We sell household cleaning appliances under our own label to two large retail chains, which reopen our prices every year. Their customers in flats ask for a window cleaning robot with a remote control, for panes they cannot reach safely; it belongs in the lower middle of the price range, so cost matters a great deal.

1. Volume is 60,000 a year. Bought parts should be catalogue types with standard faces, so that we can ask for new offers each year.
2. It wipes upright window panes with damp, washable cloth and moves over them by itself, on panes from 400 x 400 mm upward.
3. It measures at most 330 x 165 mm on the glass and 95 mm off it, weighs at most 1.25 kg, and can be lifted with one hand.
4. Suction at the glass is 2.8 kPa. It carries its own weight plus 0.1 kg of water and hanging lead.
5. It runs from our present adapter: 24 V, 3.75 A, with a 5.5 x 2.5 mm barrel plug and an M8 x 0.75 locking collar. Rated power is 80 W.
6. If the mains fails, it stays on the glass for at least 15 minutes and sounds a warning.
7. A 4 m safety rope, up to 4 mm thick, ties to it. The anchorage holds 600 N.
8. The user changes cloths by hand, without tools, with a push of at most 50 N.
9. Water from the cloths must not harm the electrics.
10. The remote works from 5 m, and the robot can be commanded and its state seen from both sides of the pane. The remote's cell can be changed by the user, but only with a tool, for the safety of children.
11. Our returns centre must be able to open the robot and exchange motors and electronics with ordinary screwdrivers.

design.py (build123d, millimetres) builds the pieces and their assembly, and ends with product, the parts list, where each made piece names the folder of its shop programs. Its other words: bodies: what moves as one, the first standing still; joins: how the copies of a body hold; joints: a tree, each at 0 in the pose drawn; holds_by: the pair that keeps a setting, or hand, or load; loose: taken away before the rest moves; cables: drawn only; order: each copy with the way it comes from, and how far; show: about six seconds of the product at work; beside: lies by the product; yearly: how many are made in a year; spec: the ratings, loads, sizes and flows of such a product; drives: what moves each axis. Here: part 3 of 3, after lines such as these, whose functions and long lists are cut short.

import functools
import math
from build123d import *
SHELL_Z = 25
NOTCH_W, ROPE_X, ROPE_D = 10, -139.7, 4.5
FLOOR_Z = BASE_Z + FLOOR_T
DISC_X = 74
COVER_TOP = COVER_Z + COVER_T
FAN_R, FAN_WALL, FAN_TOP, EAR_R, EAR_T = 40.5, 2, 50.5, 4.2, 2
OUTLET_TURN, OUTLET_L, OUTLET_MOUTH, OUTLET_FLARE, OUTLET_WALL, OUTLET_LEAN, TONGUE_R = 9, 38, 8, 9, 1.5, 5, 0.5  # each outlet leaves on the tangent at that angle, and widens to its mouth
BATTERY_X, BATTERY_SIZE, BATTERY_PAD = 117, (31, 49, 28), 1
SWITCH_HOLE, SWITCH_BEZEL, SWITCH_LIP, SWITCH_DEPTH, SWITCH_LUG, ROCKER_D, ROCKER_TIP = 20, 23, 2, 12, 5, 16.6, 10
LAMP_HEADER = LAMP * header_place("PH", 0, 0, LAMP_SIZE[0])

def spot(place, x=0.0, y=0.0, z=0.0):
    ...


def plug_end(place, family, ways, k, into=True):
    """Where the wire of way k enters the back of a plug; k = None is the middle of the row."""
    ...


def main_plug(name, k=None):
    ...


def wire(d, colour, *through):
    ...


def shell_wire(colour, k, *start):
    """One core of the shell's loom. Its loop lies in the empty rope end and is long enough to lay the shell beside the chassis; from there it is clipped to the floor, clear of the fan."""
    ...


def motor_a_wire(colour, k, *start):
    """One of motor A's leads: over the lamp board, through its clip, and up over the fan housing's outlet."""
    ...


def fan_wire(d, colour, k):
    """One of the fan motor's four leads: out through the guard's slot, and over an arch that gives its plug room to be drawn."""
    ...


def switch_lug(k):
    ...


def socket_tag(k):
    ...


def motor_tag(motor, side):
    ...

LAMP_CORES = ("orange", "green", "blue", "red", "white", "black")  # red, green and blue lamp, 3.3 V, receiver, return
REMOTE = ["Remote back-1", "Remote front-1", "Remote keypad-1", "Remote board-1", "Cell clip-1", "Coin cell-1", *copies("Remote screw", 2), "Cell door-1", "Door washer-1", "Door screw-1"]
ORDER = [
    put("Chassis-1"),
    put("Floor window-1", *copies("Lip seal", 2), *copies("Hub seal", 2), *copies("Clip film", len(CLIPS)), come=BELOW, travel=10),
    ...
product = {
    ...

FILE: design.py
    # Supply rails
    #   24 V, 3.75 A: outside adapter > power socket > shell loom > power plug > 5 A fuse, 26 V surge clamp and damping capacitor > changeover transistor > bus
    #   14.8 V, 750 mAh: battery > battery plug > diode > bus. When the 24 V fails the discs stop, and the fan's driver holds 15,000 rpm down to 12 V: 26 W, 1.75 kPa and 48 N for 20 minutes
    #   charge, 16.7 V, 0.28 A: LT3652HV (precharge, constant current, constant voltage, end at a tenth of the current, the pack's thermistor) > battery; it is off while the robot works
    #   switched bus, 3.75 A: bus > shell loom > rocker switch > fan (2.1 A at most) and both H-bridges (the controller holds their sum to 1.6 A), so the rocker cuts all drives
    #   3.3 V, 0.2 A: converter fed from the inlet or the switched bus > controller, accelerometer, pressure sensor, buzzer, lamps and receivers; without it the battery's divider is cut off
    # Loads and sensors
    #   disc motors A and B, 1.05 A (limited to 1.37 A): a DRV8870 with shunt each > motor plug > two 0.35 mm2 wires
    #   fan motor, 2.1 A (its driver's limit, also at the start): its own driver > four leads (supply and return of 0.35 mm2, PWM, speed) > fan plug, 3 A
    #   upper lamps, upper infrared receiver and buzzer: on the main board; lower lamps and receiver: six wires > lamp plug > controller
    #   pressure sensor (on the duct's tube) and accelerometer: I2C on the main board; battery thermistor: third wire of the battery plug > charger
    #   no brakes, encoders or stop button: the worms hold, and the remote's stop key halts the discs while the fan runs on
    "cables": [
        shell_wire("red", 0, socket_tag(0)), shell_wire("black", 1, socket_tag(1)),
        shell_wire("orange", 2, switch_lug(1), ((-105, -7, 47), (-0.2, -1, 0))), shell_wire("orange", 3, switch_lug(0), ((-103, -11, 47), (-0.4, -1, 0))),
        motor_a_wire("red", 0, motor_tag(0, 1), ((-11, -48.5, 41.5), (1, -0.2, 0))),
        motor_a_wire("black", 1, motor_tag(0, -1), ((-22, -57, 42), (1, 0.3, 0))),
        wire(1.4, "red", motor_tag(1, 1), ((23, 42, 51), (0.6, -0.5, 0.7)), main_plug("motor B", 1)),
        wire(1.4, "black", motor_tag(1, -1), ((27, 52, 51), (-0.3, -0.8, 0.6)), ((30, 41, 56), (0.6, -0.7, 0.1)), main_plug("motor B", 0)),
        fan_wire(1.4, "red", 0), fan_wire(1.4, "black", 1), fan_wire(1.1, "blue", 2), fan_wire(1.1, "yellow", 3),
        *[wire(1.4, colour, ((BATTERY_X - 3 + 2.5 * k, -BATTERY_SIZE[1] / 2, 38), (0, -1, 0)), ((BATTERY_X - 3 + 2.5 * k, -32, 46), (0, 0, 1)), main_plug("battery", k))
          for k, colour in enumerate(("red", "white", "black"))],
        *[wire(1, colour, plug_end(LAMP_HEADER, "PH", 6, k, False), ((28.5, -47, 33 - k), (0, 0.8, 0.6)), ((30, -32.5 - k, 47), (0, 0.2, 1)), main_plug("low lamps", k)) for k, colour in enumerate(LAMP_CORES)],
    ],
    "order": ORDER,
    "beside": REMOTE,
    "show": [
        {"move": {"sticker": 40}, "seconds": 0.5},
        {"move": {"rocker": 2 * ROCKER_TIP, "fan": -720}, "seconds": 0.5},
        *[{"move": {"disc A": a, "disc B": b, "fan": -720 - 1440 * (k + 1)}, "seconds": 1.25} for k, (a, b) in enumerate(((-40, -420), (380, -380), (340, -800), (760, -760)))],
    ],
    "spec": {"size": [295, 147, 86],
             "grams": 1000, "volts": 24, "watts": 80,
             "flows": [{"of": "air", "bar": 0.028, "in": [x, 25, 6], "out": spot(Rot(0, 0, OUTLET_TURN), FAN_R - FAN_WALL - OUTLET_MOUTH / 2, 3 - OUTLET_L, (COVER_TOP + FAN_TOP) / 2), "bore": 4} for x in (-DISC_X, DISC_X)],
             "loads": [{"on": "Chassis-1", "newtons": 42, "way": [0, 0, -1], "at": [0, 0, FLOOR_Z]},  # 2.8 kPa within both lip seals; out to the rings' lands, each pad is pressed on with 38 N
                       *[{"joint": joint, "newton_metres": 2} for joint in ("disc A", "disc B")],
                       {"on": "Chassis-1", "newtons": 600, "way": [-1, 0, 0], "at": [ROPE_X - ROPE_D / 2, 0, SHELL_Z]}]},  # the 4 m rope catches a fall of its own length
}
